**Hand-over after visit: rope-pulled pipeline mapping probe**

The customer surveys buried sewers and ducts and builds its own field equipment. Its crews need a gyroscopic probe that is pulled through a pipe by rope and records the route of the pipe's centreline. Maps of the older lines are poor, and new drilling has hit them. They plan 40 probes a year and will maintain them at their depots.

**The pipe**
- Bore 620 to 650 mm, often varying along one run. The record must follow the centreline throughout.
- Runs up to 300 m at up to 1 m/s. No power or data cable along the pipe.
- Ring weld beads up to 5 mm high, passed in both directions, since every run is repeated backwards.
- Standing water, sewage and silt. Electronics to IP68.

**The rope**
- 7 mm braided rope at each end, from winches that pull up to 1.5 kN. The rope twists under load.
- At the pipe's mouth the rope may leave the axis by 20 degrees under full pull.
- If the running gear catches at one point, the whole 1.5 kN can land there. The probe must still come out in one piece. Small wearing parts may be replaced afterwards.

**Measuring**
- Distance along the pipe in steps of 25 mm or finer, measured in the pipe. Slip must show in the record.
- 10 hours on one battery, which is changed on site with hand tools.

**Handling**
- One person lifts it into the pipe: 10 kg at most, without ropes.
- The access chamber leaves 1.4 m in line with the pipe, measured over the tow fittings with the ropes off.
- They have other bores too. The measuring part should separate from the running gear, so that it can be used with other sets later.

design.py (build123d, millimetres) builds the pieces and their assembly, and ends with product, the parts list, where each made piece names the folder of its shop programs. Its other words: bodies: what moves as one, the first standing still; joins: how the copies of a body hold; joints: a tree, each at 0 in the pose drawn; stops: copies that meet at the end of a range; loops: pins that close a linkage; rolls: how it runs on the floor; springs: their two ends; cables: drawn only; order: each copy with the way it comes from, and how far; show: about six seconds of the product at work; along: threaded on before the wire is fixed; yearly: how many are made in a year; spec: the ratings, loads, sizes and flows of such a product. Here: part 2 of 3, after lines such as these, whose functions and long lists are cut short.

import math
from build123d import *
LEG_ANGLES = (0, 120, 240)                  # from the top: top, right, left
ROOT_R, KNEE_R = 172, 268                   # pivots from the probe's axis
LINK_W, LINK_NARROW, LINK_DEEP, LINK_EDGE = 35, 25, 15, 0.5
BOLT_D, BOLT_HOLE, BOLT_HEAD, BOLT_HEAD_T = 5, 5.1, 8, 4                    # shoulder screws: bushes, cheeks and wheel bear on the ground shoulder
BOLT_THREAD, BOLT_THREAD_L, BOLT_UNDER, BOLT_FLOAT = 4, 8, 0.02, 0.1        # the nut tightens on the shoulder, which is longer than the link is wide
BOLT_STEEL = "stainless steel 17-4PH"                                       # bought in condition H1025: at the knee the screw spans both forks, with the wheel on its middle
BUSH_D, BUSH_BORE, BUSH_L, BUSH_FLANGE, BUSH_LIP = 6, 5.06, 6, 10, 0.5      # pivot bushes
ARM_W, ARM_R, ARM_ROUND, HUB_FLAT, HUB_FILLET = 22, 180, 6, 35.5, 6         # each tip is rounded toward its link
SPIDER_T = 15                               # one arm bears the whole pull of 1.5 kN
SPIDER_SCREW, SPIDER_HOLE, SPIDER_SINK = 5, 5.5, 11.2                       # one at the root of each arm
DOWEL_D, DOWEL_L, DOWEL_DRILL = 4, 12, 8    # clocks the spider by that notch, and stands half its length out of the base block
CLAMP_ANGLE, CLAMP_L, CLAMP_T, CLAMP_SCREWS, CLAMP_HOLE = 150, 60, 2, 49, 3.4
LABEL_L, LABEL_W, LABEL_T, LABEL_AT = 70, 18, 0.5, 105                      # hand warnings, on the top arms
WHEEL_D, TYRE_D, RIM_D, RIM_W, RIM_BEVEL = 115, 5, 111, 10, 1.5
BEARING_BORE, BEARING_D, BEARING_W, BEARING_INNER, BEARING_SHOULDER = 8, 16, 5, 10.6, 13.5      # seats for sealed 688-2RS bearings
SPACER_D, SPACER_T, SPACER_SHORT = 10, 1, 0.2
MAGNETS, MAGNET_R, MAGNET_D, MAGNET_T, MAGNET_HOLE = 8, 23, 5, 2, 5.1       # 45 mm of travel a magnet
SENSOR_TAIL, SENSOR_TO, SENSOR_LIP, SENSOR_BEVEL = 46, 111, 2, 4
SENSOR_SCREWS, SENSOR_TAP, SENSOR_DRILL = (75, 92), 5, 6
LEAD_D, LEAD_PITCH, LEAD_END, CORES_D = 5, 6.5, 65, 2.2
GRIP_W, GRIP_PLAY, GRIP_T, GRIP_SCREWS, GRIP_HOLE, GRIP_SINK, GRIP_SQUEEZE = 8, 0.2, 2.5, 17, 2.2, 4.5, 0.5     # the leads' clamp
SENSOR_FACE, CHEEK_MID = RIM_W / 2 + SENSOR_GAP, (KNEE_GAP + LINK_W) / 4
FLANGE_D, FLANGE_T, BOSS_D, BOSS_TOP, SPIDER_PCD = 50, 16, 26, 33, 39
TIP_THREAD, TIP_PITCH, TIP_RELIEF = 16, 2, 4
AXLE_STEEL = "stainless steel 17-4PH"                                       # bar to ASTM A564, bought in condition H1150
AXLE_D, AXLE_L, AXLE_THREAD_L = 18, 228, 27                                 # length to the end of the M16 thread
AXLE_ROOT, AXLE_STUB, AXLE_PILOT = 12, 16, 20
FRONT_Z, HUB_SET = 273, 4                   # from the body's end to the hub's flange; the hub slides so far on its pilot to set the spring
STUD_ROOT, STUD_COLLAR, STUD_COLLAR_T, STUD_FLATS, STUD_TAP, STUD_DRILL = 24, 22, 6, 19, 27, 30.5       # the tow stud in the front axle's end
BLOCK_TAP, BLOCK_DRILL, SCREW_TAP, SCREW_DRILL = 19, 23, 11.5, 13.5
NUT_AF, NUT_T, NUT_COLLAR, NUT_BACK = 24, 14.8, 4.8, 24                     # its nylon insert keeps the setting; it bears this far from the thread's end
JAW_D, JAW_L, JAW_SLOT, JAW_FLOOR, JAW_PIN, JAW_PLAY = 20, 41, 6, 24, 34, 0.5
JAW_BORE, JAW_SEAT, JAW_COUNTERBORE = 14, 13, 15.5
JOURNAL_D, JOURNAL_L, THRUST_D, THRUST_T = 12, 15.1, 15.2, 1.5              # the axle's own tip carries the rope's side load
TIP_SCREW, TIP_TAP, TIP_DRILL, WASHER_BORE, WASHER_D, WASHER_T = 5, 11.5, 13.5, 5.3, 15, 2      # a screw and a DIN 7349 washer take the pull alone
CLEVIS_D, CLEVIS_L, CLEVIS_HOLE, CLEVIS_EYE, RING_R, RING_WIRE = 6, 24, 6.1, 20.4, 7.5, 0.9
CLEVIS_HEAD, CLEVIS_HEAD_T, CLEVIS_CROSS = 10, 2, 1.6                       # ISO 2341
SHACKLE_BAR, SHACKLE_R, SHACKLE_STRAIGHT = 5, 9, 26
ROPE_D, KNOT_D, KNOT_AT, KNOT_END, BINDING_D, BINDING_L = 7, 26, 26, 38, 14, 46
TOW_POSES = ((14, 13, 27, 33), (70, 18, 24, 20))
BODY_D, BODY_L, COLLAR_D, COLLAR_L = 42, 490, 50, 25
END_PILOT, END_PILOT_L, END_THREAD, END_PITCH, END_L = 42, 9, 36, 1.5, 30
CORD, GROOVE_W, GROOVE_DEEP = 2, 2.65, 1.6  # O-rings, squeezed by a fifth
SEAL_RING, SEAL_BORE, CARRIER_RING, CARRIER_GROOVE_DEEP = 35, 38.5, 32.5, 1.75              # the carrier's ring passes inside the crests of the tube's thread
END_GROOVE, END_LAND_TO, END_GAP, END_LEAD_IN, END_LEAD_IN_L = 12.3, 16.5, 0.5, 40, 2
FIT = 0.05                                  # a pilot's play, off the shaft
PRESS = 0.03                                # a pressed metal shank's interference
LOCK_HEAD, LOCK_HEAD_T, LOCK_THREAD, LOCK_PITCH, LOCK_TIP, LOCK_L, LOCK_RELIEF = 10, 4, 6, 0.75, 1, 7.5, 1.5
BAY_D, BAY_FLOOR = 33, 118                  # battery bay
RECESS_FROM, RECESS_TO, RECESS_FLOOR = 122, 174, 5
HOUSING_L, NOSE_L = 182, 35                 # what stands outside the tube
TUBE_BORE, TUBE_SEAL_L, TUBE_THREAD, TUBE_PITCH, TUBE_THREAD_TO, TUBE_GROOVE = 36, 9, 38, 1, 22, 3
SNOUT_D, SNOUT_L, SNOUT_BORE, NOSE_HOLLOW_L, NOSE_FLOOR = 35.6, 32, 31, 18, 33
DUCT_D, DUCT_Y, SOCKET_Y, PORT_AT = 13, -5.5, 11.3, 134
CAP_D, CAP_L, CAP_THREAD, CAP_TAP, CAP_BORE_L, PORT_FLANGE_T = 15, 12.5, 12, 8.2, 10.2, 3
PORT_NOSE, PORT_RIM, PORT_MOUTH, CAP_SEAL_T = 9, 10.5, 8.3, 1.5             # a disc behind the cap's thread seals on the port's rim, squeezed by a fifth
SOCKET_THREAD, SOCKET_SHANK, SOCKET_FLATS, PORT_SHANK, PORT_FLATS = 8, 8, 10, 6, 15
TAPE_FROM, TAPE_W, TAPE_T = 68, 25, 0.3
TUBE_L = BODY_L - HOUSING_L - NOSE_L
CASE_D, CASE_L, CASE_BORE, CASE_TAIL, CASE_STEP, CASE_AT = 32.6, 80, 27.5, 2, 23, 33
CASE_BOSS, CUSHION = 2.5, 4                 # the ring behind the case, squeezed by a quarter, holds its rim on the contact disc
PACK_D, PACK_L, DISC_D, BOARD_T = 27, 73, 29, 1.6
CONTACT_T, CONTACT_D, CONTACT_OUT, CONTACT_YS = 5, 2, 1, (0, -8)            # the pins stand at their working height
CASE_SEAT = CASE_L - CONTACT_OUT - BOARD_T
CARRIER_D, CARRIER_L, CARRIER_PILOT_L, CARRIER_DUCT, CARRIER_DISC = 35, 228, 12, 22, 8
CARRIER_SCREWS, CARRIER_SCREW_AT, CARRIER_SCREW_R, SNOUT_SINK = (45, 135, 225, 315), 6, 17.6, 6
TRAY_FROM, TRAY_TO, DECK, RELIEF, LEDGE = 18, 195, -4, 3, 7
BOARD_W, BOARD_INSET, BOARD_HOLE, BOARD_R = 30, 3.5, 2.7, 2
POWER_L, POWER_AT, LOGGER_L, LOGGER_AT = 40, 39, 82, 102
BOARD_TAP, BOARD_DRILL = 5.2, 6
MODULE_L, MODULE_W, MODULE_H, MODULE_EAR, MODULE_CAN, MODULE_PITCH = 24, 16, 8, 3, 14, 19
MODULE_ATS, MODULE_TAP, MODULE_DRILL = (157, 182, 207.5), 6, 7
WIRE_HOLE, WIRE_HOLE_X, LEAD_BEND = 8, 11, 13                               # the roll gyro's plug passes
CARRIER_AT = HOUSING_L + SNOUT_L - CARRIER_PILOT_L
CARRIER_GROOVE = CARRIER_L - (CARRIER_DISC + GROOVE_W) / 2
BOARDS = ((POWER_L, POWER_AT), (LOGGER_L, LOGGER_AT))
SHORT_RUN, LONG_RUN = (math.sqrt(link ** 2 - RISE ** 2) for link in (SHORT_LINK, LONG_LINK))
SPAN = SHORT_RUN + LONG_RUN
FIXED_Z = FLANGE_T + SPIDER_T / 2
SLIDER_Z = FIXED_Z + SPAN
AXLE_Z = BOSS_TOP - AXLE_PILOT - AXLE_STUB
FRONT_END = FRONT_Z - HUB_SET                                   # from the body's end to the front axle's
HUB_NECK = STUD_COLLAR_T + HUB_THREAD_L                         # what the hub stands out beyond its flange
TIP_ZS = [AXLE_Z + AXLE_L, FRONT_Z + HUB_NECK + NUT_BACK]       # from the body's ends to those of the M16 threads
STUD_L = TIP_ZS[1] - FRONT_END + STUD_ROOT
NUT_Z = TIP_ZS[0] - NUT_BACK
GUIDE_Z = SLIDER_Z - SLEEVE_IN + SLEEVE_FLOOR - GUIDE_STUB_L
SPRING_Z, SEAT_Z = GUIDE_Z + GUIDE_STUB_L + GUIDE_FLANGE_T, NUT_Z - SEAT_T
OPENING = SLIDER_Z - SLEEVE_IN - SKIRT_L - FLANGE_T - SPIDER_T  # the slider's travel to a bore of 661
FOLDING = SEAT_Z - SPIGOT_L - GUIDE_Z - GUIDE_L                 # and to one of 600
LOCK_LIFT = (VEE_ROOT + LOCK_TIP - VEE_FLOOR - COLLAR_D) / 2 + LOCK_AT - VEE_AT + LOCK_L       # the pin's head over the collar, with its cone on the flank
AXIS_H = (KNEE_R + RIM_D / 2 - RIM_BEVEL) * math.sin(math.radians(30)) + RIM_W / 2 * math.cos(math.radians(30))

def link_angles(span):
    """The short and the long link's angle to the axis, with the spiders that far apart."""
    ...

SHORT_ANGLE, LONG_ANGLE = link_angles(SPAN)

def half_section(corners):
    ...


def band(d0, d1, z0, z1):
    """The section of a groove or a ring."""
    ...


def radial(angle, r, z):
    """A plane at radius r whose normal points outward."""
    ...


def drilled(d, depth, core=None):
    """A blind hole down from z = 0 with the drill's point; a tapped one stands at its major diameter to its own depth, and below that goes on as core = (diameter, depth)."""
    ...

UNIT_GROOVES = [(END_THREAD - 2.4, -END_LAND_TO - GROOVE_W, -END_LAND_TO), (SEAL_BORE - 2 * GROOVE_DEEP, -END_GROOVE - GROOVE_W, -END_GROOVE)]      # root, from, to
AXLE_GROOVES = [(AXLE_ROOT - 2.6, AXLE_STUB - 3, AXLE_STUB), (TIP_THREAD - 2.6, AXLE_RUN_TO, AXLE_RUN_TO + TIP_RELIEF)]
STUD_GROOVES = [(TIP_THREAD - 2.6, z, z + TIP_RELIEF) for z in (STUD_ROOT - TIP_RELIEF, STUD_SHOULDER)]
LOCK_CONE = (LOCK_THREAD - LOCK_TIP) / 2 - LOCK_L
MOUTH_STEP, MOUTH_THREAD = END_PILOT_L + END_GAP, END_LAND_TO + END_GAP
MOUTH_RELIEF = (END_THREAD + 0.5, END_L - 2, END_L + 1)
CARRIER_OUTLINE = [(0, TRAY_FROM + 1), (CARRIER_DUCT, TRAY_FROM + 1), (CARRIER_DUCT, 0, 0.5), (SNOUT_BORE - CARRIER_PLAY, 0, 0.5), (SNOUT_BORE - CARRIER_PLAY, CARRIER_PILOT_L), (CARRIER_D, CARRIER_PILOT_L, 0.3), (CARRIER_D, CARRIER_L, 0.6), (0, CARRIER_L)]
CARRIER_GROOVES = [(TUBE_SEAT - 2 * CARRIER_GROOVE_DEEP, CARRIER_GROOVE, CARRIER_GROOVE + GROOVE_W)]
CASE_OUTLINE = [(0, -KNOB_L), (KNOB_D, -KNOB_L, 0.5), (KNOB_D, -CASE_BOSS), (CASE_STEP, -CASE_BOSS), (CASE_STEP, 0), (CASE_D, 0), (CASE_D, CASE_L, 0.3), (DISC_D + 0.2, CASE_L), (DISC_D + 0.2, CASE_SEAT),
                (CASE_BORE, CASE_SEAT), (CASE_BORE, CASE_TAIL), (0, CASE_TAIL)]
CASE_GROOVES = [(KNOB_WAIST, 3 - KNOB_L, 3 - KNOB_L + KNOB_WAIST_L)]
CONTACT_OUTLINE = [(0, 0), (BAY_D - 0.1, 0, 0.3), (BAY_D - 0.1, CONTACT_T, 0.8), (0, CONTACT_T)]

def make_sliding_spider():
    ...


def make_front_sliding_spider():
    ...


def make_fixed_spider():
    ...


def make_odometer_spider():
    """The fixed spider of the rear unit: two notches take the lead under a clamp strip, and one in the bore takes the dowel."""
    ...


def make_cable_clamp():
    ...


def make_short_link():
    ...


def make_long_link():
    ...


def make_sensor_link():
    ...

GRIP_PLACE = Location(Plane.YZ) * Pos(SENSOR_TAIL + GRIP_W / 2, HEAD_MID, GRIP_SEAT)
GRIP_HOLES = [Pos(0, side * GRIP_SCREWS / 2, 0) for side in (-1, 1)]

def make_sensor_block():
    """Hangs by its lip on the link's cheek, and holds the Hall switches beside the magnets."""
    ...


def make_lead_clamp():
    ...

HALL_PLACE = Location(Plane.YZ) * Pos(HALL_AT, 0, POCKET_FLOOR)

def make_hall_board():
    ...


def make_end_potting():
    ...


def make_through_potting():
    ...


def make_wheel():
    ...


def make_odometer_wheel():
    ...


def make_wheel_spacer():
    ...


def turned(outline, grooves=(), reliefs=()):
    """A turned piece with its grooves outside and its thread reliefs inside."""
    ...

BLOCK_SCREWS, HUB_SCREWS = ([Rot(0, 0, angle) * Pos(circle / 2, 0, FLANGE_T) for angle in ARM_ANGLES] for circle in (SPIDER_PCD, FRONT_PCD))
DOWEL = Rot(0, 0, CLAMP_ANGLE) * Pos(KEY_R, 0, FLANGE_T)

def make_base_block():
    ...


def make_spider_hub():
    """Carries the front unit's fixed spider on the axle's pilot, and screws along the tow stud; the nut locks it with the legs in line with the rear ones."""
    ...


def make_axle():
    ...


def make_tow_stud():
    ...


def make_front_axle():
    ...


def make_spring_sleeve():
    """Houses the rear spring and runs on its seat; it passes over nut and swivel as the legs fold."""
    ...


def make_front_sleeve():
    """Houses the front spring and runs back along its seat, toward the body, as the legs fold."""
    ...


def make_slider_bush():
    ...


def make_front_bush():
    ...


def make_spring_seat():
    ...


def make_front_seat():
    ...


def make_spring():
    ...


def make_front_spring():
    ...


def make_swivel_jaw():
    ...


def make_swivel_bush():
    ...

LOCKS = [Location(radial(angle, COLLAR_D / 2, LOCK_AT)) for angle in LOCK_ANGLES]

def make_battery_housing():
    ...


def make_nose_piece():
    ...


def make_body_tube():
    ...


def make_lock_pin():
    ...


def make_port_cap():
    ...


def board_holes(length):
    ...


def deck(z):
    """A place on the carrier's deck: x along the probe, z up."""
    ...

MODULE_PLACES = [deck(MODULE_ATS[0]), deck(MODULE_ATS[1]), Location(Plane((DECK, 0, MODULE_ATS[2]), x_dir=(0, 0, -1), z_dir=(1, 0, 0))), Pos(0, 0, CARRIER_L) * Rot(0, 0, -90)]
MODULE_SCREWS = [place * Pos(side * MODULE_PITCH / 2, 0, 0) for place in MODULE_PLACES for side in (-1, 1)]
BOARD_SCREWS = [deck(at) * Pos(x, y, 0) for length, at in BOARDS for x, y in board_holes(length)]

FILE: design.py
def make_sensor_carrier():
    with BuildPart() as part:
        add(turned(CARRIER_OUTLINE, CARRIER_GROOVES))
        with Locations((0, DECK, TRAY_FROM)):                    # the deck
            Box(BODY_D, BODY_D, TRAY_TO - TRAY_FROM, align=(Align.CENTER, Align.MIN, Align.MIN), mode=Mode.SUBTRACT)
        for length, at in BOARDS:                                # each board lies on two ledges
            with Locations(deck(at)):
                Box(length - 2 * LEDGE, BODY_D, 2 * RELIEF, mode=Mode.SUBTRACT)
        with Locations((DECK, 0, TRAY_TO)):                      # the web, square to the deck
            Box(BODY_D, BODY_D, CARRIER_L - CARRIER_DISC - TRAY_TO, align=(Align.MIN, Align.CENTER, Align.MIN), mode=Mode.SUBTRACT)
        with Locations(*BOARD_SCREWS):
            add(drilled(2.5, BOARD_TAP, (2.05, BOARD_DRILL)), mode=Mode.SUBTRACT)
        with Locations(*MODULE_SCREWS[:-2]):
            add(drilled(2, MODULE_TAP, (1.6, MODULE_DRILL)), mode=Mode.SUBTRACT)
        with Locations(*MODULE_SCREWS[-2:]):
            Hole(1, CARRIER_DISC)
        with Locations((WIRE_HOLE_X, 0, CARRIER_L)):
            Hole(WIRE_HOLE / 2, CARRIER_DISC)
        with Locations(*[radial(angle, SNOUT_BORE / 2, CARRIER_SCREW_AT) for angle in CARRIER_SCREWS]):
            Hole(1.25, 6)
    return part.part


def board(length):
    with BuildPart() as part:
        with BuildSketch():
            RectangleRounded(length, BOARD_W, BOARD_R)
            with Locations(*board_holes(length)):
                Circle(BOARD_HOLE / 2, mode=Mode.SUBTRACT)
        extrude(amount=BOARD_T)
    return part.part


def make_power_board():
    return board(POWER_L)


def make_logger_board():
    return board(LOGGER_L)


def make_battery_board():
    return ring(0, DISC_D, BOARD_T)


def make_battery_case():
    return turned(CASE_OUTLINE, CASE_GROOVES)


def make_contact_disc():
    with BuildPart() as part:
        add(turned(CONTACT_OUTLINE))
        with Locations(*[(0, y, CONTACT_T) for y in CONTACT_YS]):
            Hole(CONTACT_D / 2)
    return part.part


# ================================================================ bought parts
def ring(bore, outside, length):
    with BuildPart() as part:
        revolve(band(bore, outside, 0, length))
    return part.part


def o_ring(bore, cord):
    with BuildPart() as part:
        Torus((bore + cord) / 2, cord / 2)
    return part.part


def screw(d, length, head, key=0, key_deep=0):
    """head: its outline from the shank up; the shank points down."""
    with BuildPart() as part:
        revolve(half_section([(0, -length), (d, -length, 0.12 * d), *head, (0, head[-1][1])]))
        with BuildSketch(Plane.XY.offset(head[-1][1])):
            if key:
                RegularPolygon(key / 2, 6, major_radius=False)
            else:
                Rectangle(0.9 * d, 0.22 * d)
                Rectangle(0.22 * d, 0.9 * d)
        extrude(amount=-key_deep, mode=Mode.SUBTRACT)
    return part.part


def cap_screw(d, length, head_d, key):
    return screw(d, length, [(d, 0), (head_d, 0), (head_d, d, 0.08 * d)], key, 0.55 * d)


def sunk_screw(d, length, key):
    return screw(d, length, [(d, -0.62 * d), (2.24 * d, 0)], key, 0.44 * d)


def pan_screw(d, length):
    return screw(d, length, [(d, 0), (2 * d, 0), (2 * d, 0.36 * d), (1.75 * d, 0.62 * d), (1.2 * d, 0.8 * d)], 0, 0.48 * d)


def nut(d, flats, height, collar=0):
    with BuildPart() as part:
        with BuildSketch():
            RegularPolygon(flats / 2, 6, major_radius=False)
        extrude(amount=height)
        corners, edge = flats / math.cos(math.radians(30)) + 0.02, 0.062 * flats
        revolve(half_section([(0, 0), (flats, 0), (corners, edge), (corners, height - edge), (flats, height), (0, height)]), mode=Mode.INTERSECT)
        if collar:
            revolve(half_section([(0, height), (0.94 * flats, height), (0.94 * flats, height + collar, 0.07 * flats), (0, height + collar)]))
        Hole(d / 2)
    return part.part


def make_pivot_bush():
    return turned([(BUSH_BORE, BUSH_LIP), (BUSH_FLANGE, BUSH_LIP), (BUSH_FLANGE, 0), (BUSH_D + PRESS, 0), (BUSH_D + PRESS, BUSH_LIP - BUSH_L, 0.2), (BUSH_BORE, BUSH_LIP - BUSH_L)])


def make_pivot_screw():
    """z = 0 under the head."""
    shoulder, end = BOLT_D - BOLT_UNDER, -LINK_W - BOLT_FLOAT
    return screw(BOLT_THREAD, BOLT_THREAD_L - end, [(BOLT_THREAD, end), (shoulder, end), (shoulder, 0), (BOLT_HEAD, 0), (BOLT_HEAD, BOLT_HEAD_T, 0.4)], 2.5, 2.2)


def make_clevis_pin():
    with BuildPart() as part:
        add(turned([(0, -CLEVIS_L), (CLEVIS_D, -CLEVIS_L, 0.6), (CLEVIS_D, 0), (CLEVIS_HEAD, 0), (CLEVIS_HEAD, CLEVIS_HEAD_T, 1), (0, CLEVIS_HEAD_T)]))
        with Locations(radial(90, 0, -CLEVIS_EYE)):
            Hole(CLEVIS_CROSS / 2)
    return part.part


def make_shackle_link():
    """An oval link with a screwed gate; the clevis pin lies along y in its near end."""
    with BuildPart() as part:
        start = SHACKLE_R - (SHACKLE_BAR + CLEVIS_D) / 2 - FIT
        for z, way in ((start, 1), (start + SHACKLE_STRAIGHT, -1)):
            with BuildSketch(Plane.XY.offset(z)):
                with Locations((SHACKLE_R, 0)):
                    Circle(SHACKLE_BAR / 2)
            revolve(axis=Axis((0, 0, z), (0, way, 0)), revolution_arc=180)
        with BuildSketch(Plane.XY.offset(start)):
            with GridLocations(2 * SHACKLE_R, 0, 2, 1):
                Circle(SHACKLE_BAR / 2)
        extrude(amount=SHACKLE_STRAIGHT)
        with BuildSketch(Plane.XY.offset(start + 8)):
            with Locations((SHACKLE_R, 0)):
                RegularPolygon(4, 6, major_radius=False, rotation=30)
        extrude(amount=14)
    return part.part


def make_rope_knot():
    """The rope's eye round the link's bar, which lies along x, and its knot."""
    with BuildPart() as part:
        eye = (SHACKLE_BAR + ROPE_D) / 2
        with BuildSketch():
            with Locations((0, eye)):
                Circle(ROPE_D / 2)
        revolve(axis=Axis((0, 0, 0), (-1, 0, 0)), revolution_arc=180)
        with BuildSketch():
            with GridLocations(0, 2 * eye, 1, 2):
                Circle(ROPE_D / 2)
        extrude(amount=KNOT_AT)
        with BuildSketch(Plane.XZ):
            for turn, d in ((-1.5, KNOT_D - 4), (-0.5, KNOT_D), (0.5, KNOT_D - 1), (1.5, KNOT_D - 8)):
                with Locations(((d - ROPE_D) / 2, KNOT_AT + turn * 0.8 * ROPE_D)):
                    Circle(ROPE_D / 2)
            with Locations((0, KNOT_AT)):
                Rectangle(ROPE_D, 2.8 * ROPE_D, align=(Align.MIN, Align.CENTER))
                Rectangle(1.4 * ROPE_D, 1.9 * ROPE_D, align=(Align.MIN, Align.CENTER))
                Rectangle(0.6 * ROPE_D, 2 * (KNOT_END - KNOT_AT), align=(Align.MIN, Align.CENTER))
        revolve()
    return part.part


def make_rope_binding():
    turns = 10
    wraps = [(BINDING_D - k % 2 * 1.5 - 2 * math.sin(math.pi * k / turns), BINDING_L * k / turns) for k in range(turns + 1)]
    return turned([(ROPE_D + 0.1, 0), *wraps, (ROPE_D + 0.1, BINDING_L)])


LEAD_R = (BODY_D + LEAD_D) / 2 + FIT

def make_lead_tape():
    with BuildPart() as part:
        with BuildSketch():
            for more, mode in ((TAPE_T, Mode.ADD), (0, Mode.SUBTRACT)):
                big, small = BODY_D / 2 + more, LEAD_D / 2 + FIT + more
                way = Vector(-1, 0).rotate(Axis.Z, math.degrees(math.acos((big - small) / LEAD_R)))
                a, b = way * big, Vector(-LEAD_R, 0) + way * small
                with BuildLine():
                    Line(a, b)
                    ThreePointArc(b, (-LEAD_R - small, 0), (b.X, -b.Y))
                    Line((b.X, -b.Y), (a.X, -a.Y))
                    ThreePointArc((a.X, -a.Y), (big, 0), a)
                make_face(mode=mode)
        extrude(amount=TAPE_W)
    return part.part


def make_warning_label():
    with BuildPart() as part:
        with BuildSketch():
            RectangleRounded(LABEL_W, LABEL_L, 2)
        extrude(amount=LABEL_T)
    return part.part


def make_sensor_module():
    with BuildPart() as part:
        with BuildSketch():
            RectangleRounded(MODULE_L, MODULE_W, 2)
            with GridLocations(MODULE_PITCH, 0, 2, 1):
                Circle(1.1, mode=Mode.SUBTRACT)
        extrude(amount=MODULE_EAR)
        with BuildSketch():
            RectangleRounded(MODULE_CAN, MODULE_W, 1)
        extrude(amount=MODULE_H)
    return part.part


def panel_socket(outline, flats, flange):
    with BuildPart() as part:
        add(turned(outline))
        with BuildSketch():
            RegularPolygon(flats / 2, 6, major_radius=False)
        extrude(amount=flange)
    return part.part


def make_odometer_socket():
    """M8 circular socket to IEC 61076-2-104, four pins; z = 0 on the wall."""
    return panel_socket([(0, -SOCKET_SHANK), (SOCKET_THREAD, -SOCKET_SHANK, 0.4), (SOCKET_THREAD, 10, 0.4), (5.5, 10), (5.5, 4), (0, 4)], SOCKET_FLATS, 2)


PLUG_MID, PLUG_BOOT = 16.5, 15


def make_odometer_plug():
    """Its elbow is set in quarter turns on its insert, so that it points clear of the recess's floor however the socket stops."""
    with BuildPart() as part:
        add(turned([(0, 10), (8, 10), (8, 2), (10, 2, 0.4), (10, 10.5), (9, 10.5), (9, PLUG_MID + 5.5, 1), (0, PLUG_MID + 5.5)]))
        with Locations(radial(0, 0, PLUG_MID)):
            Cone(4.3, 3.3, PLUG_BOOT, align=(Align.CENTER, Align.CENTER, Align.MIN))
    return part.part


def make_control_port():
    """M12 circular socket to IEC 61076-2-101, eight pins in a thin threaded shell; z = 0 on the wall."""
    top = PORT_FLANGE_T + PORT_NOSE
    return panel_socket([(0, -PORT_SHANK), (CAP_THREAD, -PORT_SHANK, 0.4), (CAP_THREAD, top - 1.5), (PORT_RIM, top - 0.8), (PORT_RIM, top), (PORT_MOUTH, top), (PORT_MOUTH, PORT_FLANGE_T), (0, PORT_FLANGE_T)],
                        PORT_FLATS, PORT_FLANGE_T)


def make_spring_contact():
    return turned([(0, -CONTACT_OUT), (1.4, -CONTACT_OUT, 0.2), (1.4, -0.3), (3, -0.3), (3, 0), (CONTACT_D - FIT, 0), (CONTACT_D - FIT, CONTACT_T - 0.5), (0, CONTACT_T - 0.5)])


# ================================================================ places
def frame(y, x_dir, way):
    return Location(Plane((0, y, AXIS_H), x_dir=x_dir, z_dir=(0, way, 0)))


FLIP = Rot(180, 0, 0)
ENDS = [frame(-BODY_L / 2, (1, 0, 0), -1), frame(BODY_L / 2, (-1, 0, 0), 1)]        # the body's rear and front end, z outward
CENTRALISERS = [ENDS[0], frame(BODY_L / 2 + FRONT_Z, (1, 0, 0), -1)]                # z backward, from the fixed spider to the slider
HOUSING, NOSE = frame(-BODY_L / 2, (0, 0, 1), 1), frame(BODY_L / 2, (0, 0, -1), -1)  # z inward; the recess faces right
CARRIER = frame(CARRIER_AT - BODY_L / 2, (-1, 0, 0), 1)
SOCKET = HOUSING * Pos(0, SOCKET_Y, RECESS_TO) * Rot(0, 180, 0)
PORT = HOUSING * Location(radial(90, RECESS_FLOOR, PORT_AT))
CLAMP = ENDS[0] * Location(radial(CLAMP_ANGLE, HUB_FLAT, FIXED_Z))

# six legs, rear ones first: x along the pivots, y along the probe, z outward. The long link hangs on the fixed spider, the short one on the slider.
SLIDERS = [unit * Pos(0, 0, SLIDER_Z) for unit in CENTRALISERS]
# on each unit the fixed spider's front and the sliding one's back, which a hand meets first at either end of the pipe
WARNINGS = [place for unit, slider in zip(CENTRALISERS, SLIDERS) for place in (unit * Pos(0, LABEL_AT, FLANGE_T) * FLIP, slider * Pos(0, LABEL_AT, SPIDER_T / 2))]
LEGS = [Pos(slider.position) * Rot(0, angle, 0) for slider in SLIDERS for angle in LEG_ANGLES]
ODOMETERS = (0, 2)                          # top and left: the two lower wheels can slip alike in silt
PLAIN = [k for k in range(len(LEGS)) if k not in ODOMETERS]
SHORTS = [leg * Pos(0, 0, ROOT_R) * Rot(SHORT_ANGLE, 0, 0) for leg in LEGS]
LONGS = [leg * Pos(0, SPAN, ROOT_R) * Rot(180 - LONG_ANGLE, 0, 0) for leg in LEGS]
ON_PIVOT = Rot(0, 90, 0)
KNEES = [leg * Pos(0, SHORT_RUN, KNEE_R) * ON_PIVOT for leg in LEGS]
PIVOTS = [(short * ON_PIVOT, long * ON_PIVOT, knee) for short, long, knee in zip(SHORTS, LONGS, KNEES)]
# a screw's head lies toward +z of these; the odometer legs have the knee screw's head on the sensor's side
BOLTS = [pivot if k in ODOMETERS and n == 2 else pivot * FLIP for k, leg in enumerate(PIVOTS) for n, pivot in enumerate(leg)]
BUSHES = [pivot * side * Pos(0, 0, width / 2) for leg in PIVOTS for pivot, width in zip(leg, (ARM_W, ARM_W, LINK_NARROW)) for side in (Pos(), FLIP)]
BEARINGS = [knee * side * Pos(0, 0, SPACER_T / 2) for knee in KNEES for side in (Pos(), FLIP)]
TIPS = [end * Pos(0, 0, z) for end, z in zip(ENDS, TIP_ZS)]
JAWS = [tip * Pos(0, 0, JAW_PLAY) * Rot(0, 0, pose[0]) for tip, pose in zip(TIPS, TOW_POSES)]
CLEVISES = [jaw * Location(radial(90, JAW_D / 2, JAW_PIN)) for jaw in JAWS]
SHACKLES = [jaw * Pos(0, 0, JAW_PIN) * Rot(0, pose[1], 0) for jaw, pose in zip(JAWS, TOW_POSES)]
SHACKLE_BOW = SHACKLE_R - (SHACKLE_BAR + CLEVIS_D) / 2 - FIT + SHACKLE_STRAIGHT
KNOTS = [link_ * Pos(0, 0, SHACKLE_BOW) * Rot(0, pose[2], 0) * Pos(0, 0, SHACKLE_R) * Rot(-pose[3], 0, 0) for link_, pose in zip(SHACKLES, TOW_POSES)]

if __name__ == "__main__":
    short_link, long_link, sensor_link, wheel, odometer_wheel = make_short_link(), make_long_link(), make_sensor_link(), make_wheel(), make_odometer_wheel()
    pivot_screw, pivot_nut, pivot_bush = make_pivot_screw(), nut(BOLT_THREAD, 7, 3.2, 1.8), make_pivot_bush()
    inner_ring, outer_ring, spacer = ring(BEARING_BORE, BEARING_INNER, BEARING_W), turned([(BEARING_INNER + 0.5, 0), (BEARING_D, 0, 0.3), (BEARING_D, BEARING_W, 0.3), (BEARING_INNER + 0.5, BEARING_W)]), make_wheel_spacer()
    tyre, magnet = o_ring(WHEEL_D - 2 * TYRE_D, TYRE_D), ring(0, MAGNET_D, MAGNET_T)
    module, end_seal, tube_seal = make_sensor_module(), o_ring(SEAL_RING, CORD), o_ring(SEAL_RING, CORD)
    dowel, lead_screw = turned([(0, 0), (DOWEL_D, 0, 0.4), (DOWEL_D, DOWEL_L, 0.4), (0, DOWEL_L)]), sunk_screw(2, 8, 1.3)
    spider_screw, carrier_screw, board_screw, module_screw, sensor_screw = sunk_screw(SPIDER_SCREW, 25, 3), sunk_screw(2.5, 6, 1.5), pan_screw(2.5, 6), cap_screw(2, 8, 3.8, 1.5), pan_screw(2, 6)
    clamp_screw = screw(3, 8, [(3, 0), (5.7, 0), (5.7, 0.25), (5.2, 0.66), (4.1, 1.25), (2.4, 1.65)], 2, 1)

    assembly = Compound(children=[
        HOUSING * make_battery_housing(),  # Battery housing-1
        HOUSING * Pos(0, 0, HOUSING_L) * make_body_tube(),  # Body tube-1
        NOSE * make_nose_piece(),  # Nose piece-1
        *[place * Pos(0, 0, at + TUBE_GROOVE + GROOVE_W / 2) * tube_seal for place, at in ((HOUSING, HOUSING_L), (NOSE, NOSE_L))],  # Tube seal
        *[place * LOCKS[0] * Pos(0, 0, LOCK_LIFT) * make_lock_pin() for place in (HOUSING, NOSE)],  # Lock pin
        SOCKET * make_odometer_socket(),  # Odometer socket-1
        SOCKET * make_odometer_plug(),  # Odometer plug-1
        PORT * make_control_port(),  # Control port-1
        PORT * Pos(0, 0, PORT_FLANGE_T + CAP_BORE_L - CAP_SEAL_T) * ring(0, CAP_THREAD, CAP_SEAL_T),  # Cap seal-1
        PORT * Pos(0, 0, PORT_FLANGE_T) * make_port_cap(),  # Port cap-1
        HOUSING * Pos(0, 0, TAPE_FROM) * make_lead_tape(),  # Lead tape-1
        HOUSING * Pos(0, 0, BAY_FLOOR - CONTACT_T) * make_contact_disc(),  # Contact disc-1
        *[HOUSING * Pos(0, y, BAY_FLOOR - CONTACT_T) * make_spring_contact() for y in CONTACT_YS],  # Spring contact
        HOUSING * Pos(0, 0, CASE_AT) * make_battery_case(),  # Battery case-1
        HOUSING * Pos(0, 0, CASE_AT + CASE_TAIL) * ring(0, PACK_D, PACK_L),  # Cell pack-1
        HOUSING * Pos(0, 0, CASE_AT + CASE_SEAT + BOARD_T) * FLIP * make_battery_board(),  # Battery board-1
        HOUSING * Pos(0, 0, (END_L + CASE_AT) / 2) * o_ring(CASE_STEP, CUSHION),  # Battery ring-1
        CARRIER * make_sensor_carrier(),  # Sensor carrier-1
        CARRIER * Pos(0, 0, CARRIER_GROOVE + GROOVE_W / 2) * o_ring(CARRIER_RING, CORD),  # Carrier ring-1
        *[CARRIER * Location(radial(angle, CARRIER_SCREW_R, CARRIER_SCREW_AT)) * carrier_screw for angle in CARRIER_SCREWS],  # Carrier screw
        CARRIER * deck(POWER_AT) * make_power_board(),  # Power board-1
        CARRIER * deck(LOGGER_AT) * make_logger_board(),  # Logger board-1
        *[CARRIER * place * Pos(0, 0, BOARD_T) * board_screw for place in BOARD_SCREWS],  # Board screw
        *[CARRIER * MODULE_PLACES[k] * module for k in (0, 2, 3)],  # Gyro
        CARRIER * MODULE_PLACES[1] * module,  # Accelerometer-1
        *[CARRIER * place * Pos(0, 0, MODULE_EAR) * module_screw for place in MODULE_SCREWS],  # Module screw
        ENDS[0] * make_base_block(),  # Base block-1
        ENDS[0] * DOWEL * Pos(0, 0, -DOWEL_L / 2) * dowel,  # Spider dowel-1
        *[end * Pos(0, 0, -END_GROOVE - GROOVE_W / 2) * end_seal for end in ENDS],  # End seal
        ENDS[0] * Pos(0, 0, AXLE_Z) * make_axle(),  # Axle-1
        ENDS[1] * make_front_axle(),  # Front axle-1
        ENDS[1] * Pos(0, 0, FRONT_END - STUD_ROOT) * make_tow_stud(),  # Tow stud-1
        CENTRALISERS[1] * make_spider_hub(),  # Spider hub-1
        CENTRALISERS[0] * Pos(0, 0, FIXED_Z) * make_odometer_spider(),  # Odometer spider-1
        CENTRALISERS[1] * Pos(0, 0, FIXED_Z) * make_fixed_spider(),  # Fixed spider-1
        *[unit * place * Pos(0, 0, SPIDER_T) * spider_screw for unit, places in zip(CENTRALISERS, (BLOCK_SCREWS, HUB_SCREWS)) for place in places],  # Spider screw
        CLAMP * make_cable_clamp(),  # Cable clamp-1
        *[CLAMP * Pos(0, side * CLAMP_SCREWS / 2, CLAMP_T) * clamp_screw for side in (-1, 1)],  # Clamp screw
        SLIDERS[0] * Rot(0, 180, 0) * make_sliding_spider(),  # Sliding spider-1
        SLIDERS[1] * Rot(0, 180, 0) * make_front_sliding_spider(),  # Front sliding spider-1
        *[place * make_warning_label() for place in WARNINGS],  # Warning label
        SLIDERS[0] * make_spring_sleeve(),  # Spring sleeve-1
        SLIDERS[1] * make_front_sleeve(),  # Front sleeve-1
        CENTRALISERS[0] * Pos(0, 0, GUIDE_Z) * make_slider_bush(),  # Slider bush-1
        CENTRALISERS[1] * Pos(0, 0, GUIDE_Z) * make_front_bush(),  # Front bush-1
        CENTRALISERS[0] * Pos(0, 0, SPRING_Z) * make_spring(),  # Spring-1
        CENTRALISERS[1] * Pos(0, 0, SPRING_Z) * make_front_spring(),  # Front spring-1
        ENDS[0] * Pos(0, 0, NUT_Z) * FLIP * make_spring_seat(),  # Spring seat-1
        ENDS[1] * Pos(0, 0, FLANGE_T) * make_front_seat(),  # Front seat-1
        *[tip * Pos(0, 0, -NUT_BACK) * Rot(0, 0, -10) * nut(TIP_THREAD, NUT_AF, NUT_T, NUT_COLLAR) for tip in TIPS],  # Preload nut
        *[place * short_link for place in SHORTS],  # Short link
        *[LONGS[k] * long_link for k in PLAIN],  # Long link
        *[LONGS[k] * sensor_link for k in ODOMETERS],  # Sensor link
        *[place * pivot_bush for place in BUSHES],  # Pivot bush
        *[place * Pos(0, 0, LINK_W / 2) * pivot_screw for place in BOLTS],  # Pivot screw
        *[place * FLIP * Pos(0, 0, LINK_W / 2 + BOLT_FLOAT) * pivot_nut for place in BOLTS],  # Pivot nut
        *[KNEES[k] * wheel for k in PLAIN],  # Wheel
        *[KNEES[k] * odometer_wheel for k in ODOMETERS],  # Odometer wheel
        *[knee * tyre for knee in KNEES],  # Tyre
        *[place * inner_ring for place in BEARINGS],  # Bearing inner ring
        *[place * outer_ring for place in BEARINGS],  # Bearing outer ring
        *[knee * side * spacer for knee in KNEES for side in (Pos(), FLIP)],  # Wheel spacer
        *[KNEES[k] * Rot(0, 0, n * 360 / MAGNETS) * Pos(MAGNET_R, 0, RIM_W / 2 - MAGNET_T) * magnet for k in ODOMETERS for n in range(MAGNETS)],  # Magnet
        *[LONGS[k] * make_sensor_block() for k in ODOMETERS],  # Sensor block
        *[LONGS[k] * HALL_PLACE * make_hall_board() for k in ODOMETERS],  # Hall board
        *[LONGS[k] * GRIP_PLACE * make_lead_clamp() for k in ODOMETERS],  # Lead clamp
        *[LONGS[k] * GRIP_PLACE * spot * Pos(0, 0, GRIP_T) * lead_screw for k in ODOMETERS for spot in GRIP_HOLES],  # Lead clamp screw
        LONGS[ODOMETERS[0]] * make_end_potting(),  # End potting-1
        LONGS[ODOMETERS[1]] * make_through_potting(),  # Through potting-1
        *[LONGS[k] * Pos(CHEEK_MID, y, LINK_DEEP / 2 + SENSOR_LIP) * sensor_screw for k in ODOMETERS for y in SENSOR_SCREWS],  # Sensor screw
        *[jaw * make_swivel_jaw() for jaw in JAWS],  # Swivel jaw
        *[jaw * make_swivel_bush() for jaw in JAWS],  # Swivel bush
        *[tip * Pos(0, 0, JOURNAL_L) * ring(WASHER_BORE, WASHER_D, WASHER_T) for tip in TIPS],  # Swivel washer
        *[tip * Pos(0, 0, JOURNAL_L + WASHER_T) * cap_screw(TIP_SCREW, 12, 8.5, 4) for tip in TIPS],  # Swivel screw
        *[place * make_clevis_pin() for place in CLEVISES],  # Clevis pin
        *[place * Pos(0, 0, (CLEVIS_CROSS - RING_WIRE) / 2 - CLEVIS_EYE - RING_R) * Rot(0, 90, 0) * o_ring(2 * RING_R - RING_WIRE, RING_WIRE) for place in CLEVISES],  # Split ring
        *[place * make_shackle_link() for place in SHACKLES],  # Shackle link
        *[place * make_rope_knot() for place in KNOTS],  # Rope knot
        KNOTS[0] * Pos(0, 0, KNOT_END) * make_rope_binding(),  # Rope binding-1
    ])


# ================================================================ the product
def at(place, x=0, y=0, z=0):
    return [round(v, 3) for v in (place * Pos(x, y, z)).position]


def way(place, x=0, y=0, z=0):
    return [round(v, 6) for v in ((place * Pos(x, y, z)).position - place.position).normalized()]


def copies(name, numbers):
    return [f"{name}-{n}" for n in (range(1, numbers + 1) if isinstance(numbers, int) else numbers)]


def of_leg(name, k, each):
    """The copies that leg or unit k has, of a piece of which each has so many."""
    return copies(name, range(k * each + 1, (k + 1) * each + 1))


def thread(male, d, pitch, z0, z1):
    return {"male": male, "d": d, "pitch": pitch, "from": [0, 0, z0], "to": [0, 0, z1]}


def made(name, material, finish, threads=(), **more):
    return {name: {"folder": name.lower().replace(" ", "_"), "material": material, "finish": finish, **({"threads": list(threads)} if threads else {}), **more}}


ALUMINIUM, STAINLESS, ACETAL = "aluminium 6061-T6", "stainless steel 316", "acetal (POM)"
PALE, GREY, BRIGHT = "#dfe2e6 anodised aluminium", "#8b8d96 anodised aluminium", "stainless steel"
mouth_threads = [thread(False, END_THREAD, END_PITCH, MOUTH_THREAD, MOUTH_RELIEF[1]),
                 *[{"male": False, "d": LOCK_THREAD, "pitch": LOCK_PITCH, "from": at(lock), "to": at(lock, z=(END_PILOT - COLLAR_D) / 2)} for lock in LOCKS]]
unit_thread = thread(True, END_THREAD, END_PITCH, UNIT_GROOVES[0][1], -END_L)
pieces = {
    **made("Battery housing", STAINLESS, BRIGHT, [*mouth_threads, thread(True, TUBE_THREAD, TUBE_PITCH, HOUSING_L + TUBE_SEAL_L + 2, HOUSING_L + TUBE_THREAD_TO)]),
    **made("Nose piece", STAINLESS, BRIGHT, [*mouth_threads, thread(True, TUBE_THREAD, TUBE_PITCH, NOSE_L + TUBE_SEAL_L + 2, NOSE_L + TUBE_THREAD_TO)]),
    **made("Body tube", ALUMINIUM, "#141416 anodised aluminium", [thread(False, TUBE_THREAD, TUBE_PITCH, TUBE_SEAL_L + 1, TUBE_THREAD_TO), thread(False, TUBE_THREAD, TUBE_PITCH, TUBE_L - TUBE_THREAD_TO, TUBE_L - TUBE_SEAL_L - 1)]),
    **made("Lock pin", STAINLESS, BRIGHT, [thread(True, LOCK_THREAD, LOCK_PITCH, -LOCK_RELIEF, LOCK_CONE)]),
    **made("Port cap", STAINLESS, BRIGHT),
    **made("Contact disc", "ABS", "black plastic"),
    **made("Battery case", "ABS", "#e8780f plastic"),
    **made("Battery board", "FR4", "green"),
    **made("Sensor carrier", ALUMINIUM, "aluminium"),
    **made("Power board", "FR4", "green"),
    **made("Logger board", "FR4", "green"),
    **made("Base block", ALUMINIUM, PALE, [unit_thread, thread(False, AXLE_ROOT, 1.75, BOSS_TOP - AXLE_PILOT, BOSS_TOP - AXLE_PILOT - BLOCK_TAP)]),
    **made("Axle", AXLE_STEEL, BRIGHT, [thread(True, AXLE_ROOT, 1.75, 0, AXLE_GROOVES[0][1]), thread(True, TIP_THREAD, TIP_PITCH, AXLE_GROOVES[1][2], AXLE_L)]),
    **made("Front axle", ALUMINIUM, "#3a3a3e anodised aluminium", [unit_thread, thread(False, TIP_THREAD, TIP_PITCH, FRONT_END, FRONT_END - STUD_TAP)]),
    **made("Tow stud", STAINLESS, BRIGHT, [thread(True, TIP_THREAD, TIP_PITCH, 0, STUD_GROOVES[0][1]), thread(True, TIP_THREAD, TIP_PITCH, STUD_GROOVES[1][2], STUD_L)]),
    **made("Spider hub", ALUMINIUM, PALE, [thread(False, TIP_THREAD, TIP_PITCH, -HUB_NECK, -STUD_COLLAR_T)]),
    **made("Odometer spider", ALUMINIUM, PALE),
    **made("Fixed spider", ALUMINIUM, PALE),
    **made("Sliding spider", ALUMINIUM, PALE),
    **made("Front sliding spider", ALUMINIUM, PALE),
    **made("Cable clamp", ALUMINIUM, PALE),
    **made("Spring sleeve", ALUMINIUM, "#c3c6cb anodised aluminium"),
    **made("Front sleeve", ALUMINIUM, "#b4b0a8 anodised aluminium"),
    **made("Slider bush", ACETAL, "#ece6cc plastic"),
    **made("Front bush", ACETAL, "#ece6cc plastic"),
    **made("Spring seat", ACETAL, "#e4e4e0 plastic"),
    **made("Front seat", ACETAL, "#141416 plastic"),
    **made("Spring", "stainless steel 304", BRIGHT),
    **made("Front spring", "stainless steel 304", BRIGHT),
    **made("Short link", ALUMINIUM, GREY),
    **made("Long link", ALUMINIUM, GREY),
    **made("Sensor link", ALUMINIUM, GREY),
    **made("Wheel", ALUMINIUM, "aluminium"),
    **made("Odometer wheel", ALUMINIUM, "aluminium"),
    **made("Wheel spacer", STAINLESS, BRIGHT),
    **made("Sensor block", ALUMINIUM, "#a9adb6 anodised aluminium"),
    **made("Lead clamp", ALUMINIUM, PALE),
    **made("Hall board", "FR4", "green"),
    **made("Swivel jaw", STAINLESS, BRIGHT),
    **made("Swivel bush", "phosphor bronze", "bronze"),
    **{name: {"bought": size, "finish": "black rubber", "material": "rubber NBR"} for name, size in (
        ("Tube seal", f"ORING {SEAL_RING}x{CORD}"), ("End seal", f"ORING {SEAL_RING}x{CORD}"), ("Carrier ring", f"ORING {CARRIER_RING}x{CORD}"), ("Battery ring", f"ORING {CASE_STEP}x{CUSHION}"),
        ("Cap seal", f"flat rubber sealing disc {CAP_THREAD} x {CAP_SEAL_T}"))},
    **{name: {"bought": size, "finish": BRIGHT, "material": STAINLESS} for name, size in (
        ("Pivot nut", f"ISO10511 M{BOLT_THREAD}"), ("Preload nut", f"ISO10511 M{TIP_THREAD}"), ("Spider screw", f"ISO10642 M{SPIDER_SCREW}x25"), ("Carrier screw", "ISO10642 M2.5x6"),
        ("Board screw", "ISO7045 M2.5x6"), ("Module screw", "ISO4762 M2x8"), ("Sensor screw", "ISO7045 M2x6"), ("Clamp screw", "ISO7380 M3x8"), ("Lead clamp screw", "ISO10642 M2x8"),
        ("Spider dowel", f"ISO2338 {DOWEL_D}x{DOWEL_L}"), ("Swivel screw", f"ISO4762 M{TIP_SCREW}x12"), ("Swivel washer", f"heavy washer DIN 7349 M{TIP_SCREW}"))},
    "Pivot screw": {"bought": f"shoulder screw {BOLT_D} x {LINK_W}, M{BOLT_THREAD}, ground shoulder, hexagon socket, {BOLT_STEEL} H1025, passivated", "material": BOLT_STEEL, "finish": BRIGHT, "grams": 7.5,
                    "threads": [thread(True, BOLT_THREAD, 0.7, -LINK_W - BOLT_FLOAT, -LINK_W - BOLT_FLOAT - BOLT_THREAD_L)]},
    **{name: {"bought": "ball bearing 688-2RS, 8 x 16 x 5, rubber seals on both sides, waterproof grease", "material": "stainless steel 420", "finish": BRIGHT, "grams": grams}
       for name, grams in (("Bearing inner ring", 1.3), ("Bearing outer ring", 2.7))},
    "Magnet": {"bought": f"MAGNET {MAGNET_D}x{MAGNET_T}"},
    "Pivot bush": {"bought": "flanged polymer plain bearing 5 x 6 x 6", "material": ACETAL, "finish": "dark grey plastic", "grams": 0.1},
    "Tyre": {"bought": "endless round polyurethane belt 5 x 320, stretched on", "material": "TPU", "finish": "black rubber", "grams": 8},
    "Gyro": {"bought": "MEMS rate gyro module, 5 V 30 mA, SPI with 3.3 V logic", "material": ALUMINIUM, "finish": "#b99a45 anodised aluminium", "grams": 10},
    "Accelerometer": {"bought": "three-axis MEMS accelerometer module 8 g, 5 V 5 mA, SPI with 3.3 V logic", "material": ALUMINIUM, "finish": "#3b62a8 anodised aluminium", "grams": 8},
    "Cell pack": {"bought": "lithium-ion battery 2S 26350, 7.4 V 2 Ah, with protection circuit and thermistor", "finish": "blue plastic", "grams": 96},
    "Spring contact": {"bought": "spring-loaded contact pin 2 x 6.3, stroke 1.4, 3 A", "material": "brass C360", "finish": "gold", "grams": 0.1},
    "Odometer socket": {"bought": "M8 panel socket with its flange seal, 4 pins, IP68, 30 V 4 A", "material": STAINLESS, "finish": BRIGHT, "grams": 5, "threads": [thread(True, SOCKET_THREAD, 1, 0, -SOCKET_SHANK), thread(True, SOCKET_THREAD, 1, 2, 10)]},
    "Odometer plug": {"bought": "angled M8 plug, field-wired, outlet set in steps of 90 degrees, 4 pins, IP68, 30 V 4 A", "material": "PA6", "finish": "black plastic", "grams": 7, "threads": [thread(False, SOCKET_THREAD, 1, 2, 10)]},
    "Control port": {"bought": "M12 panel socket with its flange seal, 8 pins, IP68, 30 V 2 A", "material": STAINLESS, "finish": BRIGHT, "grams": 10,
                     "threads": [thread(True, CAP_THREAD, 1, 0, -PORT_SHANK), thread(True, CAP_THREAD, 1, PORT_FLANGE_T, PORT_FLANGE_T + PORT_NOSE - 1.5)]},
    **{name: {"bought": "polyurethane potting resin", "material": "resin", "finish": "black plastic", "grams": 5} for name in ("End potting", "Through potting")},
    "Lead tape": {"bought": "PVC tape 25 mm", "material": "PVC", "finish": "#1273cf plastic", "grams": 1, "flexible": True},
    "Warning label": {"bought": f"anodised aluminium label {LABEL_L} x {LABEL_W} x {LABEL_T}, self-adhesive, with a crushed-hand sign and the words HOLD BY BODY UNTIL LEGS ARE OPEN", "material": ALUMINIUM,
                      "finish": "#f2c500 anodised aluminium", "grams": 1.7},
    "Clevis pin": {"bought": "clevis pin ISO 2341 B 6 x 24, hardened and tempered, zinc plated", "material": "alloy steel 42CrMo4", "finish": "zinc steel", "grams": 6.5},
    "Split ring": {"bought": "split ring 16 x 0.9", "material": "stainless spring steel 301", "finish": BRIGHT, "grams": 0.3},
    "Shackle link": {"bought": "screw-gate link 5 mm, 280 kg, zinc plated", "material": "mild steel S235", "finish": "zinc steel", "grams": 21},
    "Rope knot": {"bought": "braided polyester rope 7 mm, eye and knot", "material": "rope", "finish": "#e8562c fabric", "grams": 9},
    "Rope binding": {"bought": "PVC tape 19 mm, wound on the rope's tail", "material": "PVC", "finish": "#1273cf plastic", "grams": 3},
}

UNITS = ("rear", "front")
LEG_NAMES = [f"{unit} {side}" for unit in UNITS for side in ("top", "right", "left")]
FIXED_SPIDERS, SLIDING_SPIDERS = ("Odometer spider-1", "Fixed spider-1"), ("Sliding spider-1", "Front sliding spider-1")
SLEEVES, SEATS, BOSSES = ("Spring sleeve-1", "Front sleeve-1"), ("Spring seat-1", "Front seat-1"), ("Base block-1", "Spider hub-1")
GUIDES, COILS = ("Slider bush-1", "Front bush-1"), ("Spring-1", "Front spring-1")
bodies = {"frame": ["Battery housing-1"]}
# rear axle, tow stud, both threads of the tube, sockets and all screws without a lock nut or a knurl are set with medium thread-locker, which is listed as no join
joins = [["Contact disc-1", "Battery housing-1", "glue"], *[[pin, "Contact disc-1", "glue"] for pin in copies("Spring contact", 2)],
         ["Cell pack-1", "Battery case-1", "glue"], ["Battery board-1", "Battery case-1", "glue"], ["Lead tape-1", "Battery housing-1", "glue"], ["Rope binding-1", "Rope knot-1", "glue"],
         ["Spider dowel-1", "Base block-1", "press"]]
joints, stops, loops, springs = [], [], [], []

for u, unit in enumerate(UNITS):
    n, end, centraliser = u + 1, ENDS[u], CENTRALISERS[u]
    bodies[f"{unit} slider"] = [SLIDING_SPIDERS[u], SLEEVES[u], GUIDES[u], f"Warning label-{2 * n}"]
    bodies[f"{unit} swivel"] = [f"Swivel jaw-{n}", f"Swivel bush-{n}"]
    bodies[f"{unit} clevis"] = [f"Clevis pin-{n}", f"Split ring-{n}"]
    bodies[f"{unit} shackle"] = [f"Shackle link-{n}", f"Rope knot-{n}"] + ["Rope binding-1"] * (u == 0)
    joins += [[SLEEVES[u], SLIDING_SPIDERS[u], "press"], [GUIDES[u], SLEEVES[u], "press"], [f"Swivel bush-{n}", f"Swivel jaw-{n}", "press"],
              [f"Split ring-{n}", f"Clevis pin-{n}", "linked"], [f"Rope knot-{n}", f"Shackle link-{n}", "linked"],
              [f"Warning label-{2 * n - 1}", FIXED_SPIDERS[u], "glue"], [f"Warning label-{2 * n}", SLIDING_SPIDERS[u], "glue"]]
    # the pipe's wall holds the slider against its spring, and the legs fold inside the pipe
    joints += [{"name": f"{unit} slider", "type": "slide", "on": "frame", "moves": f"{unit} slider", "at": at(centraliser, z=(GUIDE_Z + NUT_Z) / 2), "axis": way(centraliser, z=1),
                "range": [-round(OPENING, 2), round(FOLDING, 2)], "holds_by": "load", "lifted": True},
               {"name": f"{unit} swivel", "type": "hinge", "on": "frame", "moves": f"{unit} swivel", "at": at(JAWS[u], z=JAW_SEAT / 2), "axis": way(end, z=1), "holds_by": "load"},
               {"name": f"{unit} clevis", "type": "hinge", "on": f"{unit} swivel", "moves": f"{unit} clevis", "at": at(SHACKLES[u]), "axis": way(SHACKLES[u], y=1)},
               {"name": f"{unit} shackle", "type": "hinge", "on": f"{unit} swivel", "moves": f"{unit} shackle", "at": at(SHACKLES[u]), "axis": way(SHACKLES[u], y=1), "slack": True}]
    stops += [{"joint": f"{unit} slider", "at": -round(OPENING, 2), "between": [SLEEVES[u], FIXED_SPIDERS[u]]},
              {"joint": f"{unit} slider", "at": round(FOLDING, 2), "between": [GUIDES[u], SEATS[u]]}]
    springs.append({"copy": COILS[u], "from": [f"{unit} slider", at(centraliser, z=SPRING_Z)], "to": ["frame", at(centraliser, z=SEAT_Z)]})

OPEN_ANGLES, FOLDED_ANGLES = link_angles(SPAN - OPENING), link_angles(SPAN + FOLDING)
leg_steps, root_steps, bush_steps = [], [[], []], {}
for k, name in enumerate(LEG_NAMES):
    u, odometer = k // len(LEG_ANGLES), k in ODOMETERS
    n = (ODOMETERS if odometer else PLAIN).index(k) + 1
    short, long, disc = f"Short link-{k + 1}", f"{'Sensor' if odometer else 'Long'} link-{n}", f"{'Odometer wheel' if odometer else 'Wheel'}-{n}"
    bushes, screws, nuts, spacers = of_leg("Pivot bush", k, 6), of_leg("Pivot screw", k, 3), of_leg("Pivot nut", k, 3), of_leg("Wheel spacer", k, 2)
    inner, outer = of_leg("Bearing inner ring", k, 2), of_leg("Bearing outer ring", k, 2)
    magnets = of_leg("Magnet", n - 1, MAGNETS) * odometer
    sensor = [f"Sensor block-{n}", f"Hall board-{n}", "End potting-1" if n == 1 else "Through potting-1", *of_leg("Sensor screw", n - 1, 2)] * odometer
    grip = [f"Lead clamp-{n}", *of_leg("Lead clamp screw", n - 1, 2)] * odometer
    carriers = [(f"{UNITS[u]} slider", SLIDING_SPIDERS[u]), ("frame", FIXED_SPIDERS[u])]        # of the short and of the long link
    across, outward = way(LEGS[k], x=1), way(LEGS[k], z=1)
    back = [-v for v in across]
    # the nuts tighten on the screws' shoulders, so screws, inner rings and spacers can turn; they are listed with their links
    bodies[f"{name} short link"] = [short, screws[0], nuts[0], *bushes[4:]]
    bodies[f"{name} long link"] = [long, *screws[1:], *nuts[1:], *inner, *spacers, *sensor, *grip]
    bodies[f"{name} wheel"] = [disc, f"Tyre-{k + 1}", *outer, *magnets]
    for (body, spider_), pair in zip(carriers, (bushes[:2], bushes[2:4])):
        bodies[body] += pair
        joins += [[bush, spider_, "press"] for bush in pair]
        bush_steps.setdefault(spider_, []).extend([{"put": pair[:1], "from": across, "travel": 10}, {"put": pair[1:], "from": back, "travel": 10}])
    # the tyre is stretched by 8% over the rim into its groove
    joins += [*[[bush, short, "press"] for bush in bushes[4:]], *[[race, disc, "press"] for race in outer], *[[spacer_, race, "press"] for spacer_, race in zip(spacers, inner)],
              [f"Tyre-{k + 1}", disc, "snap"], *[[m, disc, "glue"] for m in magnets]]
    joints += [{"name": f"{name} short link", "type": "hinge", "on": carriers[0][0], "moves": f"{name} short link", "at": at(SHORTS[k]), "axis": across,
                "range": [round(FOLDED_ANGLES[0] - SHORT_ANGLE, 2), round(OPEN_ANGLES[0] - SHORT_ANGLE, 2)], "lifted": True},
               {"name": f"{name} long link", "type": "hinge", "on": carriers[1][0], "moves": f"{name} long link", "at": at(LONGS[k]), "axis": back,
                "range": [round(FOLDED_ANGLES[1] - LONG_ANGLE, 2), round(OPEN_ANGLES[1] - LONG_ANGLE, 2)], "lifted": True},
               {"name": f"{name} wheel", "type": "hinge", "on": f"{name} long link", "moves": f"{name} wheel", "at": at(KNEES[k]), "axis": across}]
    loops.append({"between": [f"{name} short link", f"{name} long link"], "at": at(KNEES[k]), "axis": across})
    sides = list(zip((f"{name} bearing 1", f"{name} bearing 2"), inner, outer, spacers, (across, back)))
    steps = [{"group": f"{name} wheel", "steps": [
                 *[{"group": bearing, "steps": [{"put": rings}, {"put": [spacer_], "from": side, "travel": 10}]} for bearing, *rings, spacer_, side in sides],
                 {"put": [disc]}, *[{"put": [f"@{bearing}"], "from": side, "travel": 10} for bearing, *_, side in sides],
                 *[{"put": magnets, "from": across, "travel": 5}] * odometer, {"put": [f"Tyre-{k + 1}"], "in_place": "opened"}]},
             {"put": [short]}, {"put": [bushes[4]], "from": across, "travel": 10}, {"put": [bushes[5]], "from": back, "travel": 10},
             {"put": [f"@{name} wheel"], "from": way(SHORTS[k], y=1), "travel": 75}]
    if odometer:
        joins += [[sensor[1], sensor[0], "glue"], [sensor[2], sensor[0], "glue"]]
        steps += [{"group": f"{name} sensor link", "steps": [
                      {"group": f"{name} sensor", "steps": [{"put": sensor[:1]}, {"put": sensor[1:2], "from": across, "travel": 15}, {"put": grip[:1], "from": across, "travel": 15},
                                                            {"put": grip[1:], "from": across, "travel": 15}, {"put": sensor[2:3], "in_place": "poured"}]},
                      {"put": [long]}, {"put": [f"@{name} sensor"], "from": way(LONGS[k], z=1), "travel": 40}, {"put": sensor[3:], "from": way(LONGS[k], z=1), "travel": 10}]}]
    steps += [{"put": [f"@{name} sensor link" if odometer else long], "from": way(LONGS[k], y=-1), "travel": 75},
              {"put": screws[2:], "from": way(BOLTS[3 * k + 2], z=1), "travel": 50}, {"put": nuts[2:], "from": way(BOLTS[3 * k + 2], z=-1), "travel": 12}]
    leg_steps.append({"group": f"{name} leg", "steps": steps})
    root_steps[u] += [leg_steps[k], {"put": [f"@{name} leg"], "from": outward, "travel": 25}, {"put": screws[:2], "from": back, "travel": 50}, {"put": nuts[:2], "from": across, "travel": 12}]


def unit_steps(u):
    """A wheel unit, built outward from the piece that screws into the body."""
    n, unit, out, back = u + 1, UNITS[u], way(ENDS[u], z=1), way(CENTRALISERS[u], z=1)
    spider_ = [{"put": [f"@{unit} fixed spider"], "from": back, "travel": 22}, {"put": of_leg("Spider screw", u, 3), "from": back, "travel": 30}]
    if u == 0:
        stack = [{"put": ["Spider dowel-1"], "from": out, "travel": 25}, *spider_, {"put": ["Cable clamp-1"], "from": way(CLAMP, z=1), "travel": 10}, {"put": copies("Clamp screw", 2), "from": way(CLAMP, z=1), "travel": 12},
                 {"put": ["Axle-1"], "from": out, "travel": 40}, {"put": ["@rear slider"], "from": out, "travel": 195}, *root_steps[u],
                 {"put": [COILS[u]], "from": out, "travel": 180}, {"put": [SEATS[u]], "from": out, "travel": 110}, {"put": ["Preload nut-1"], "from": out, "travel": 45}]
    else:
        stack = [{"put": ["Tow stud-1"], "from": out, "travel": 30}, {"put": [SEATS[u]], "from": out, "travel": 325}, {"put": [COILS[u]], "from": out, "travel": 240},
                 {"put": ["@front slider"], "from": out, "travel": 270}, {"group": "front hub", "steps": [{"put": [BOSSES[u]]}, *spider_]}, {"put": ["@front hub"], "from": out, "travel": 100},
                 {"put": ["Preload nut-2"], "from": out, "travel": 45}, *root_steps[u]]
    return {"group": f"{unit} unit", "steps": [
        {"group": f"{unit} fixed spider", "steps": [{"put": [FIXED_SPIDERS[u]]}, *bush_steps[FIXED_SPIDERS[u]],
                                                    {"put": [f"Warning label-{2 * n - 1}"], "from": way(WARNINGS[2 * u], z=1), "travel": 5}]},
        {"group": f"{unit} sliding spider", "steps": [{"put": [SLIDING_SPIDERS[u]]}, *bush_steps[SLIDING_SPIDERS[u]],
                                                      {"put": [f"Warning label-{2 * n}"], "from": way(WARNINGS[2 * u + 1], z=1), "travel": 5}]},
        {"group": f"{unit} slider", "steps": [{"put": [SLEEVES[u]]}, {"put": [GUIDES[u]], "from": back, "travel": 155}, {"put": [f"@{unit} sliding spider"], "from": back, "travel": 55}]},
        {"group": f"{unit} swivel", "steps": [{"put": [f"Swivel jaw-{n}"]}, {"put": [f"Swivel bush-{n}"], "from": out, "travel": 45}]},
        {"put": [("Base block-1", "Front axle-1")[u]]}, {"put": [f"End seal-{n}"], "in_place": "opened"}, *stack,
        {"put": [f"@{unit} swivel"], "from": out, "travel": 20}, {"put": [f"Swivel washer-{n}"], "from": out, "travel": 30}, {"put": [f"Swivel screw-{n}"], "from": out, "travel": 40}]}


def tow_steps(u):
    n = u + 1
    return [{"put": [f"Shackle link-{n}"], "from": way(JAWS[u], z=1), "travel": 20}, {"put": [f"Clevis pin-{n}"], "from": way(CLEVISES[u], z=1), "travel": 28},
            {"put": [f"Split ring-{n}"], "in_place": "opened"}, {"put": [f"Rope knot-{n}"], "in_place": "tied"}]


AHEAD, BEHIND, UP, RIGHT = [0, 1, 0], [0, -1, 0], [0, 0, 1], [1, 0, 0]
order = [
    {"group": "contacts", "steps": [{"put": ["Contact disc-1"]}, {"put": copies("Spring contact", 2), "from": BEHIND, "travel": 8}]},
    {"group": "carrier", "steps": [
        {"put": ["Sensor carrier-1"]}, {"put": ["Carrier ring-1"], "in_place": "opened"},
        {"put": ["Power board-1", "Logger board-1", "Gyro-1", "Accelerometer-1"], "from": UP, "travel": 25}, {"put": [*copies("Board screw", 8), *copies("Module screw", 4)], "from": UP, "travel": 30},
        {"put": ["Gyro-2"], "from": way(CARRIER, x=1), "travel": 25}, {"put": copies("Module screw", (5, 6)), "from": way(CARRIER, x=1), "travel": 30},
        {"put": ["Gyro-3"], "from": AHEAD, "travel": 10}, {"put": copies("Module screw", (7, 8)), "from": AHEAD, "travel": 15}]},
    {"group": "cap", "steps": [{"put": ["Port cap-1"]}, {"put": ["Cap seal-1"], "from": [-1, 0, 0], "travel": 12}]},
    {"group": "nose", "steps": [{"put": ["Nose piece-1"]}, {"put": ["Tube seal-2"], "in_place": "opened"}]},
    {"group": "battery", "steps": [{"put": ["Battery case-1"]}, {"put": ["Cell pack-1"], "from": AHEAD, "travel": 80}, {"put": ["Battery board-1"], "from": AHEAD, "travel": 5}]},
    unit_steps(0), unit_steps(1),
    {"put": ["Battery housing-1"]}, {"put": ["@contacts"], "from": BEHIND, "travel": 122},
    {"put": ["Odometer socket-1"], "path": [[0, -10, 0], [20, 0, 0]]}, {"put": ["Control port-1"], "from": RIGHT, "travel": 25},
    {"put": ["@cap"], "from": RIGHT, "travel": 18}, {"put": ["Tube seal-1"], "in_place": "opened"},
    {"put": ["@carrier"], "from": AHEAD, "travel": 16},
    *[{"put": [f"Carrier screw-{k + 1}"], "from": way(CARRIER * Rot(0, 0, angle), x=1), "travel": 15} for k, angle in enumerate(CARRIER_SCREWS)],
    {"put": ["Body tube-1"], "from": AHEAD, "travel": 265}, {"put": ["@nose"], "from": AHEAD, "travel": 26},
    {"put": ["@battery"], "from": BEHIND, "travel": 116}, {"put": ["Battery ring-1"], "from": BEHIND, "travel": 36},
    {"put": ["@rear unit"], "from": BEHIND, "travel": 35}, {"put": ["@front unit"], "from": AHEAD, "travel": 35}, {"put": copies("Lock pin", 2), "from": RIGHT, "travel": 14},
    {"put": ["Odometer plug-1"], "path": [[0, -9, 0], [20, 0, 0]]}, {"put": ["Lead tape-1"], "in_place": "wound"},
    *tow_steps(0), {"put": ["Rope binding-1"], "in_place": "wound"}, *tow_steps(1),
]
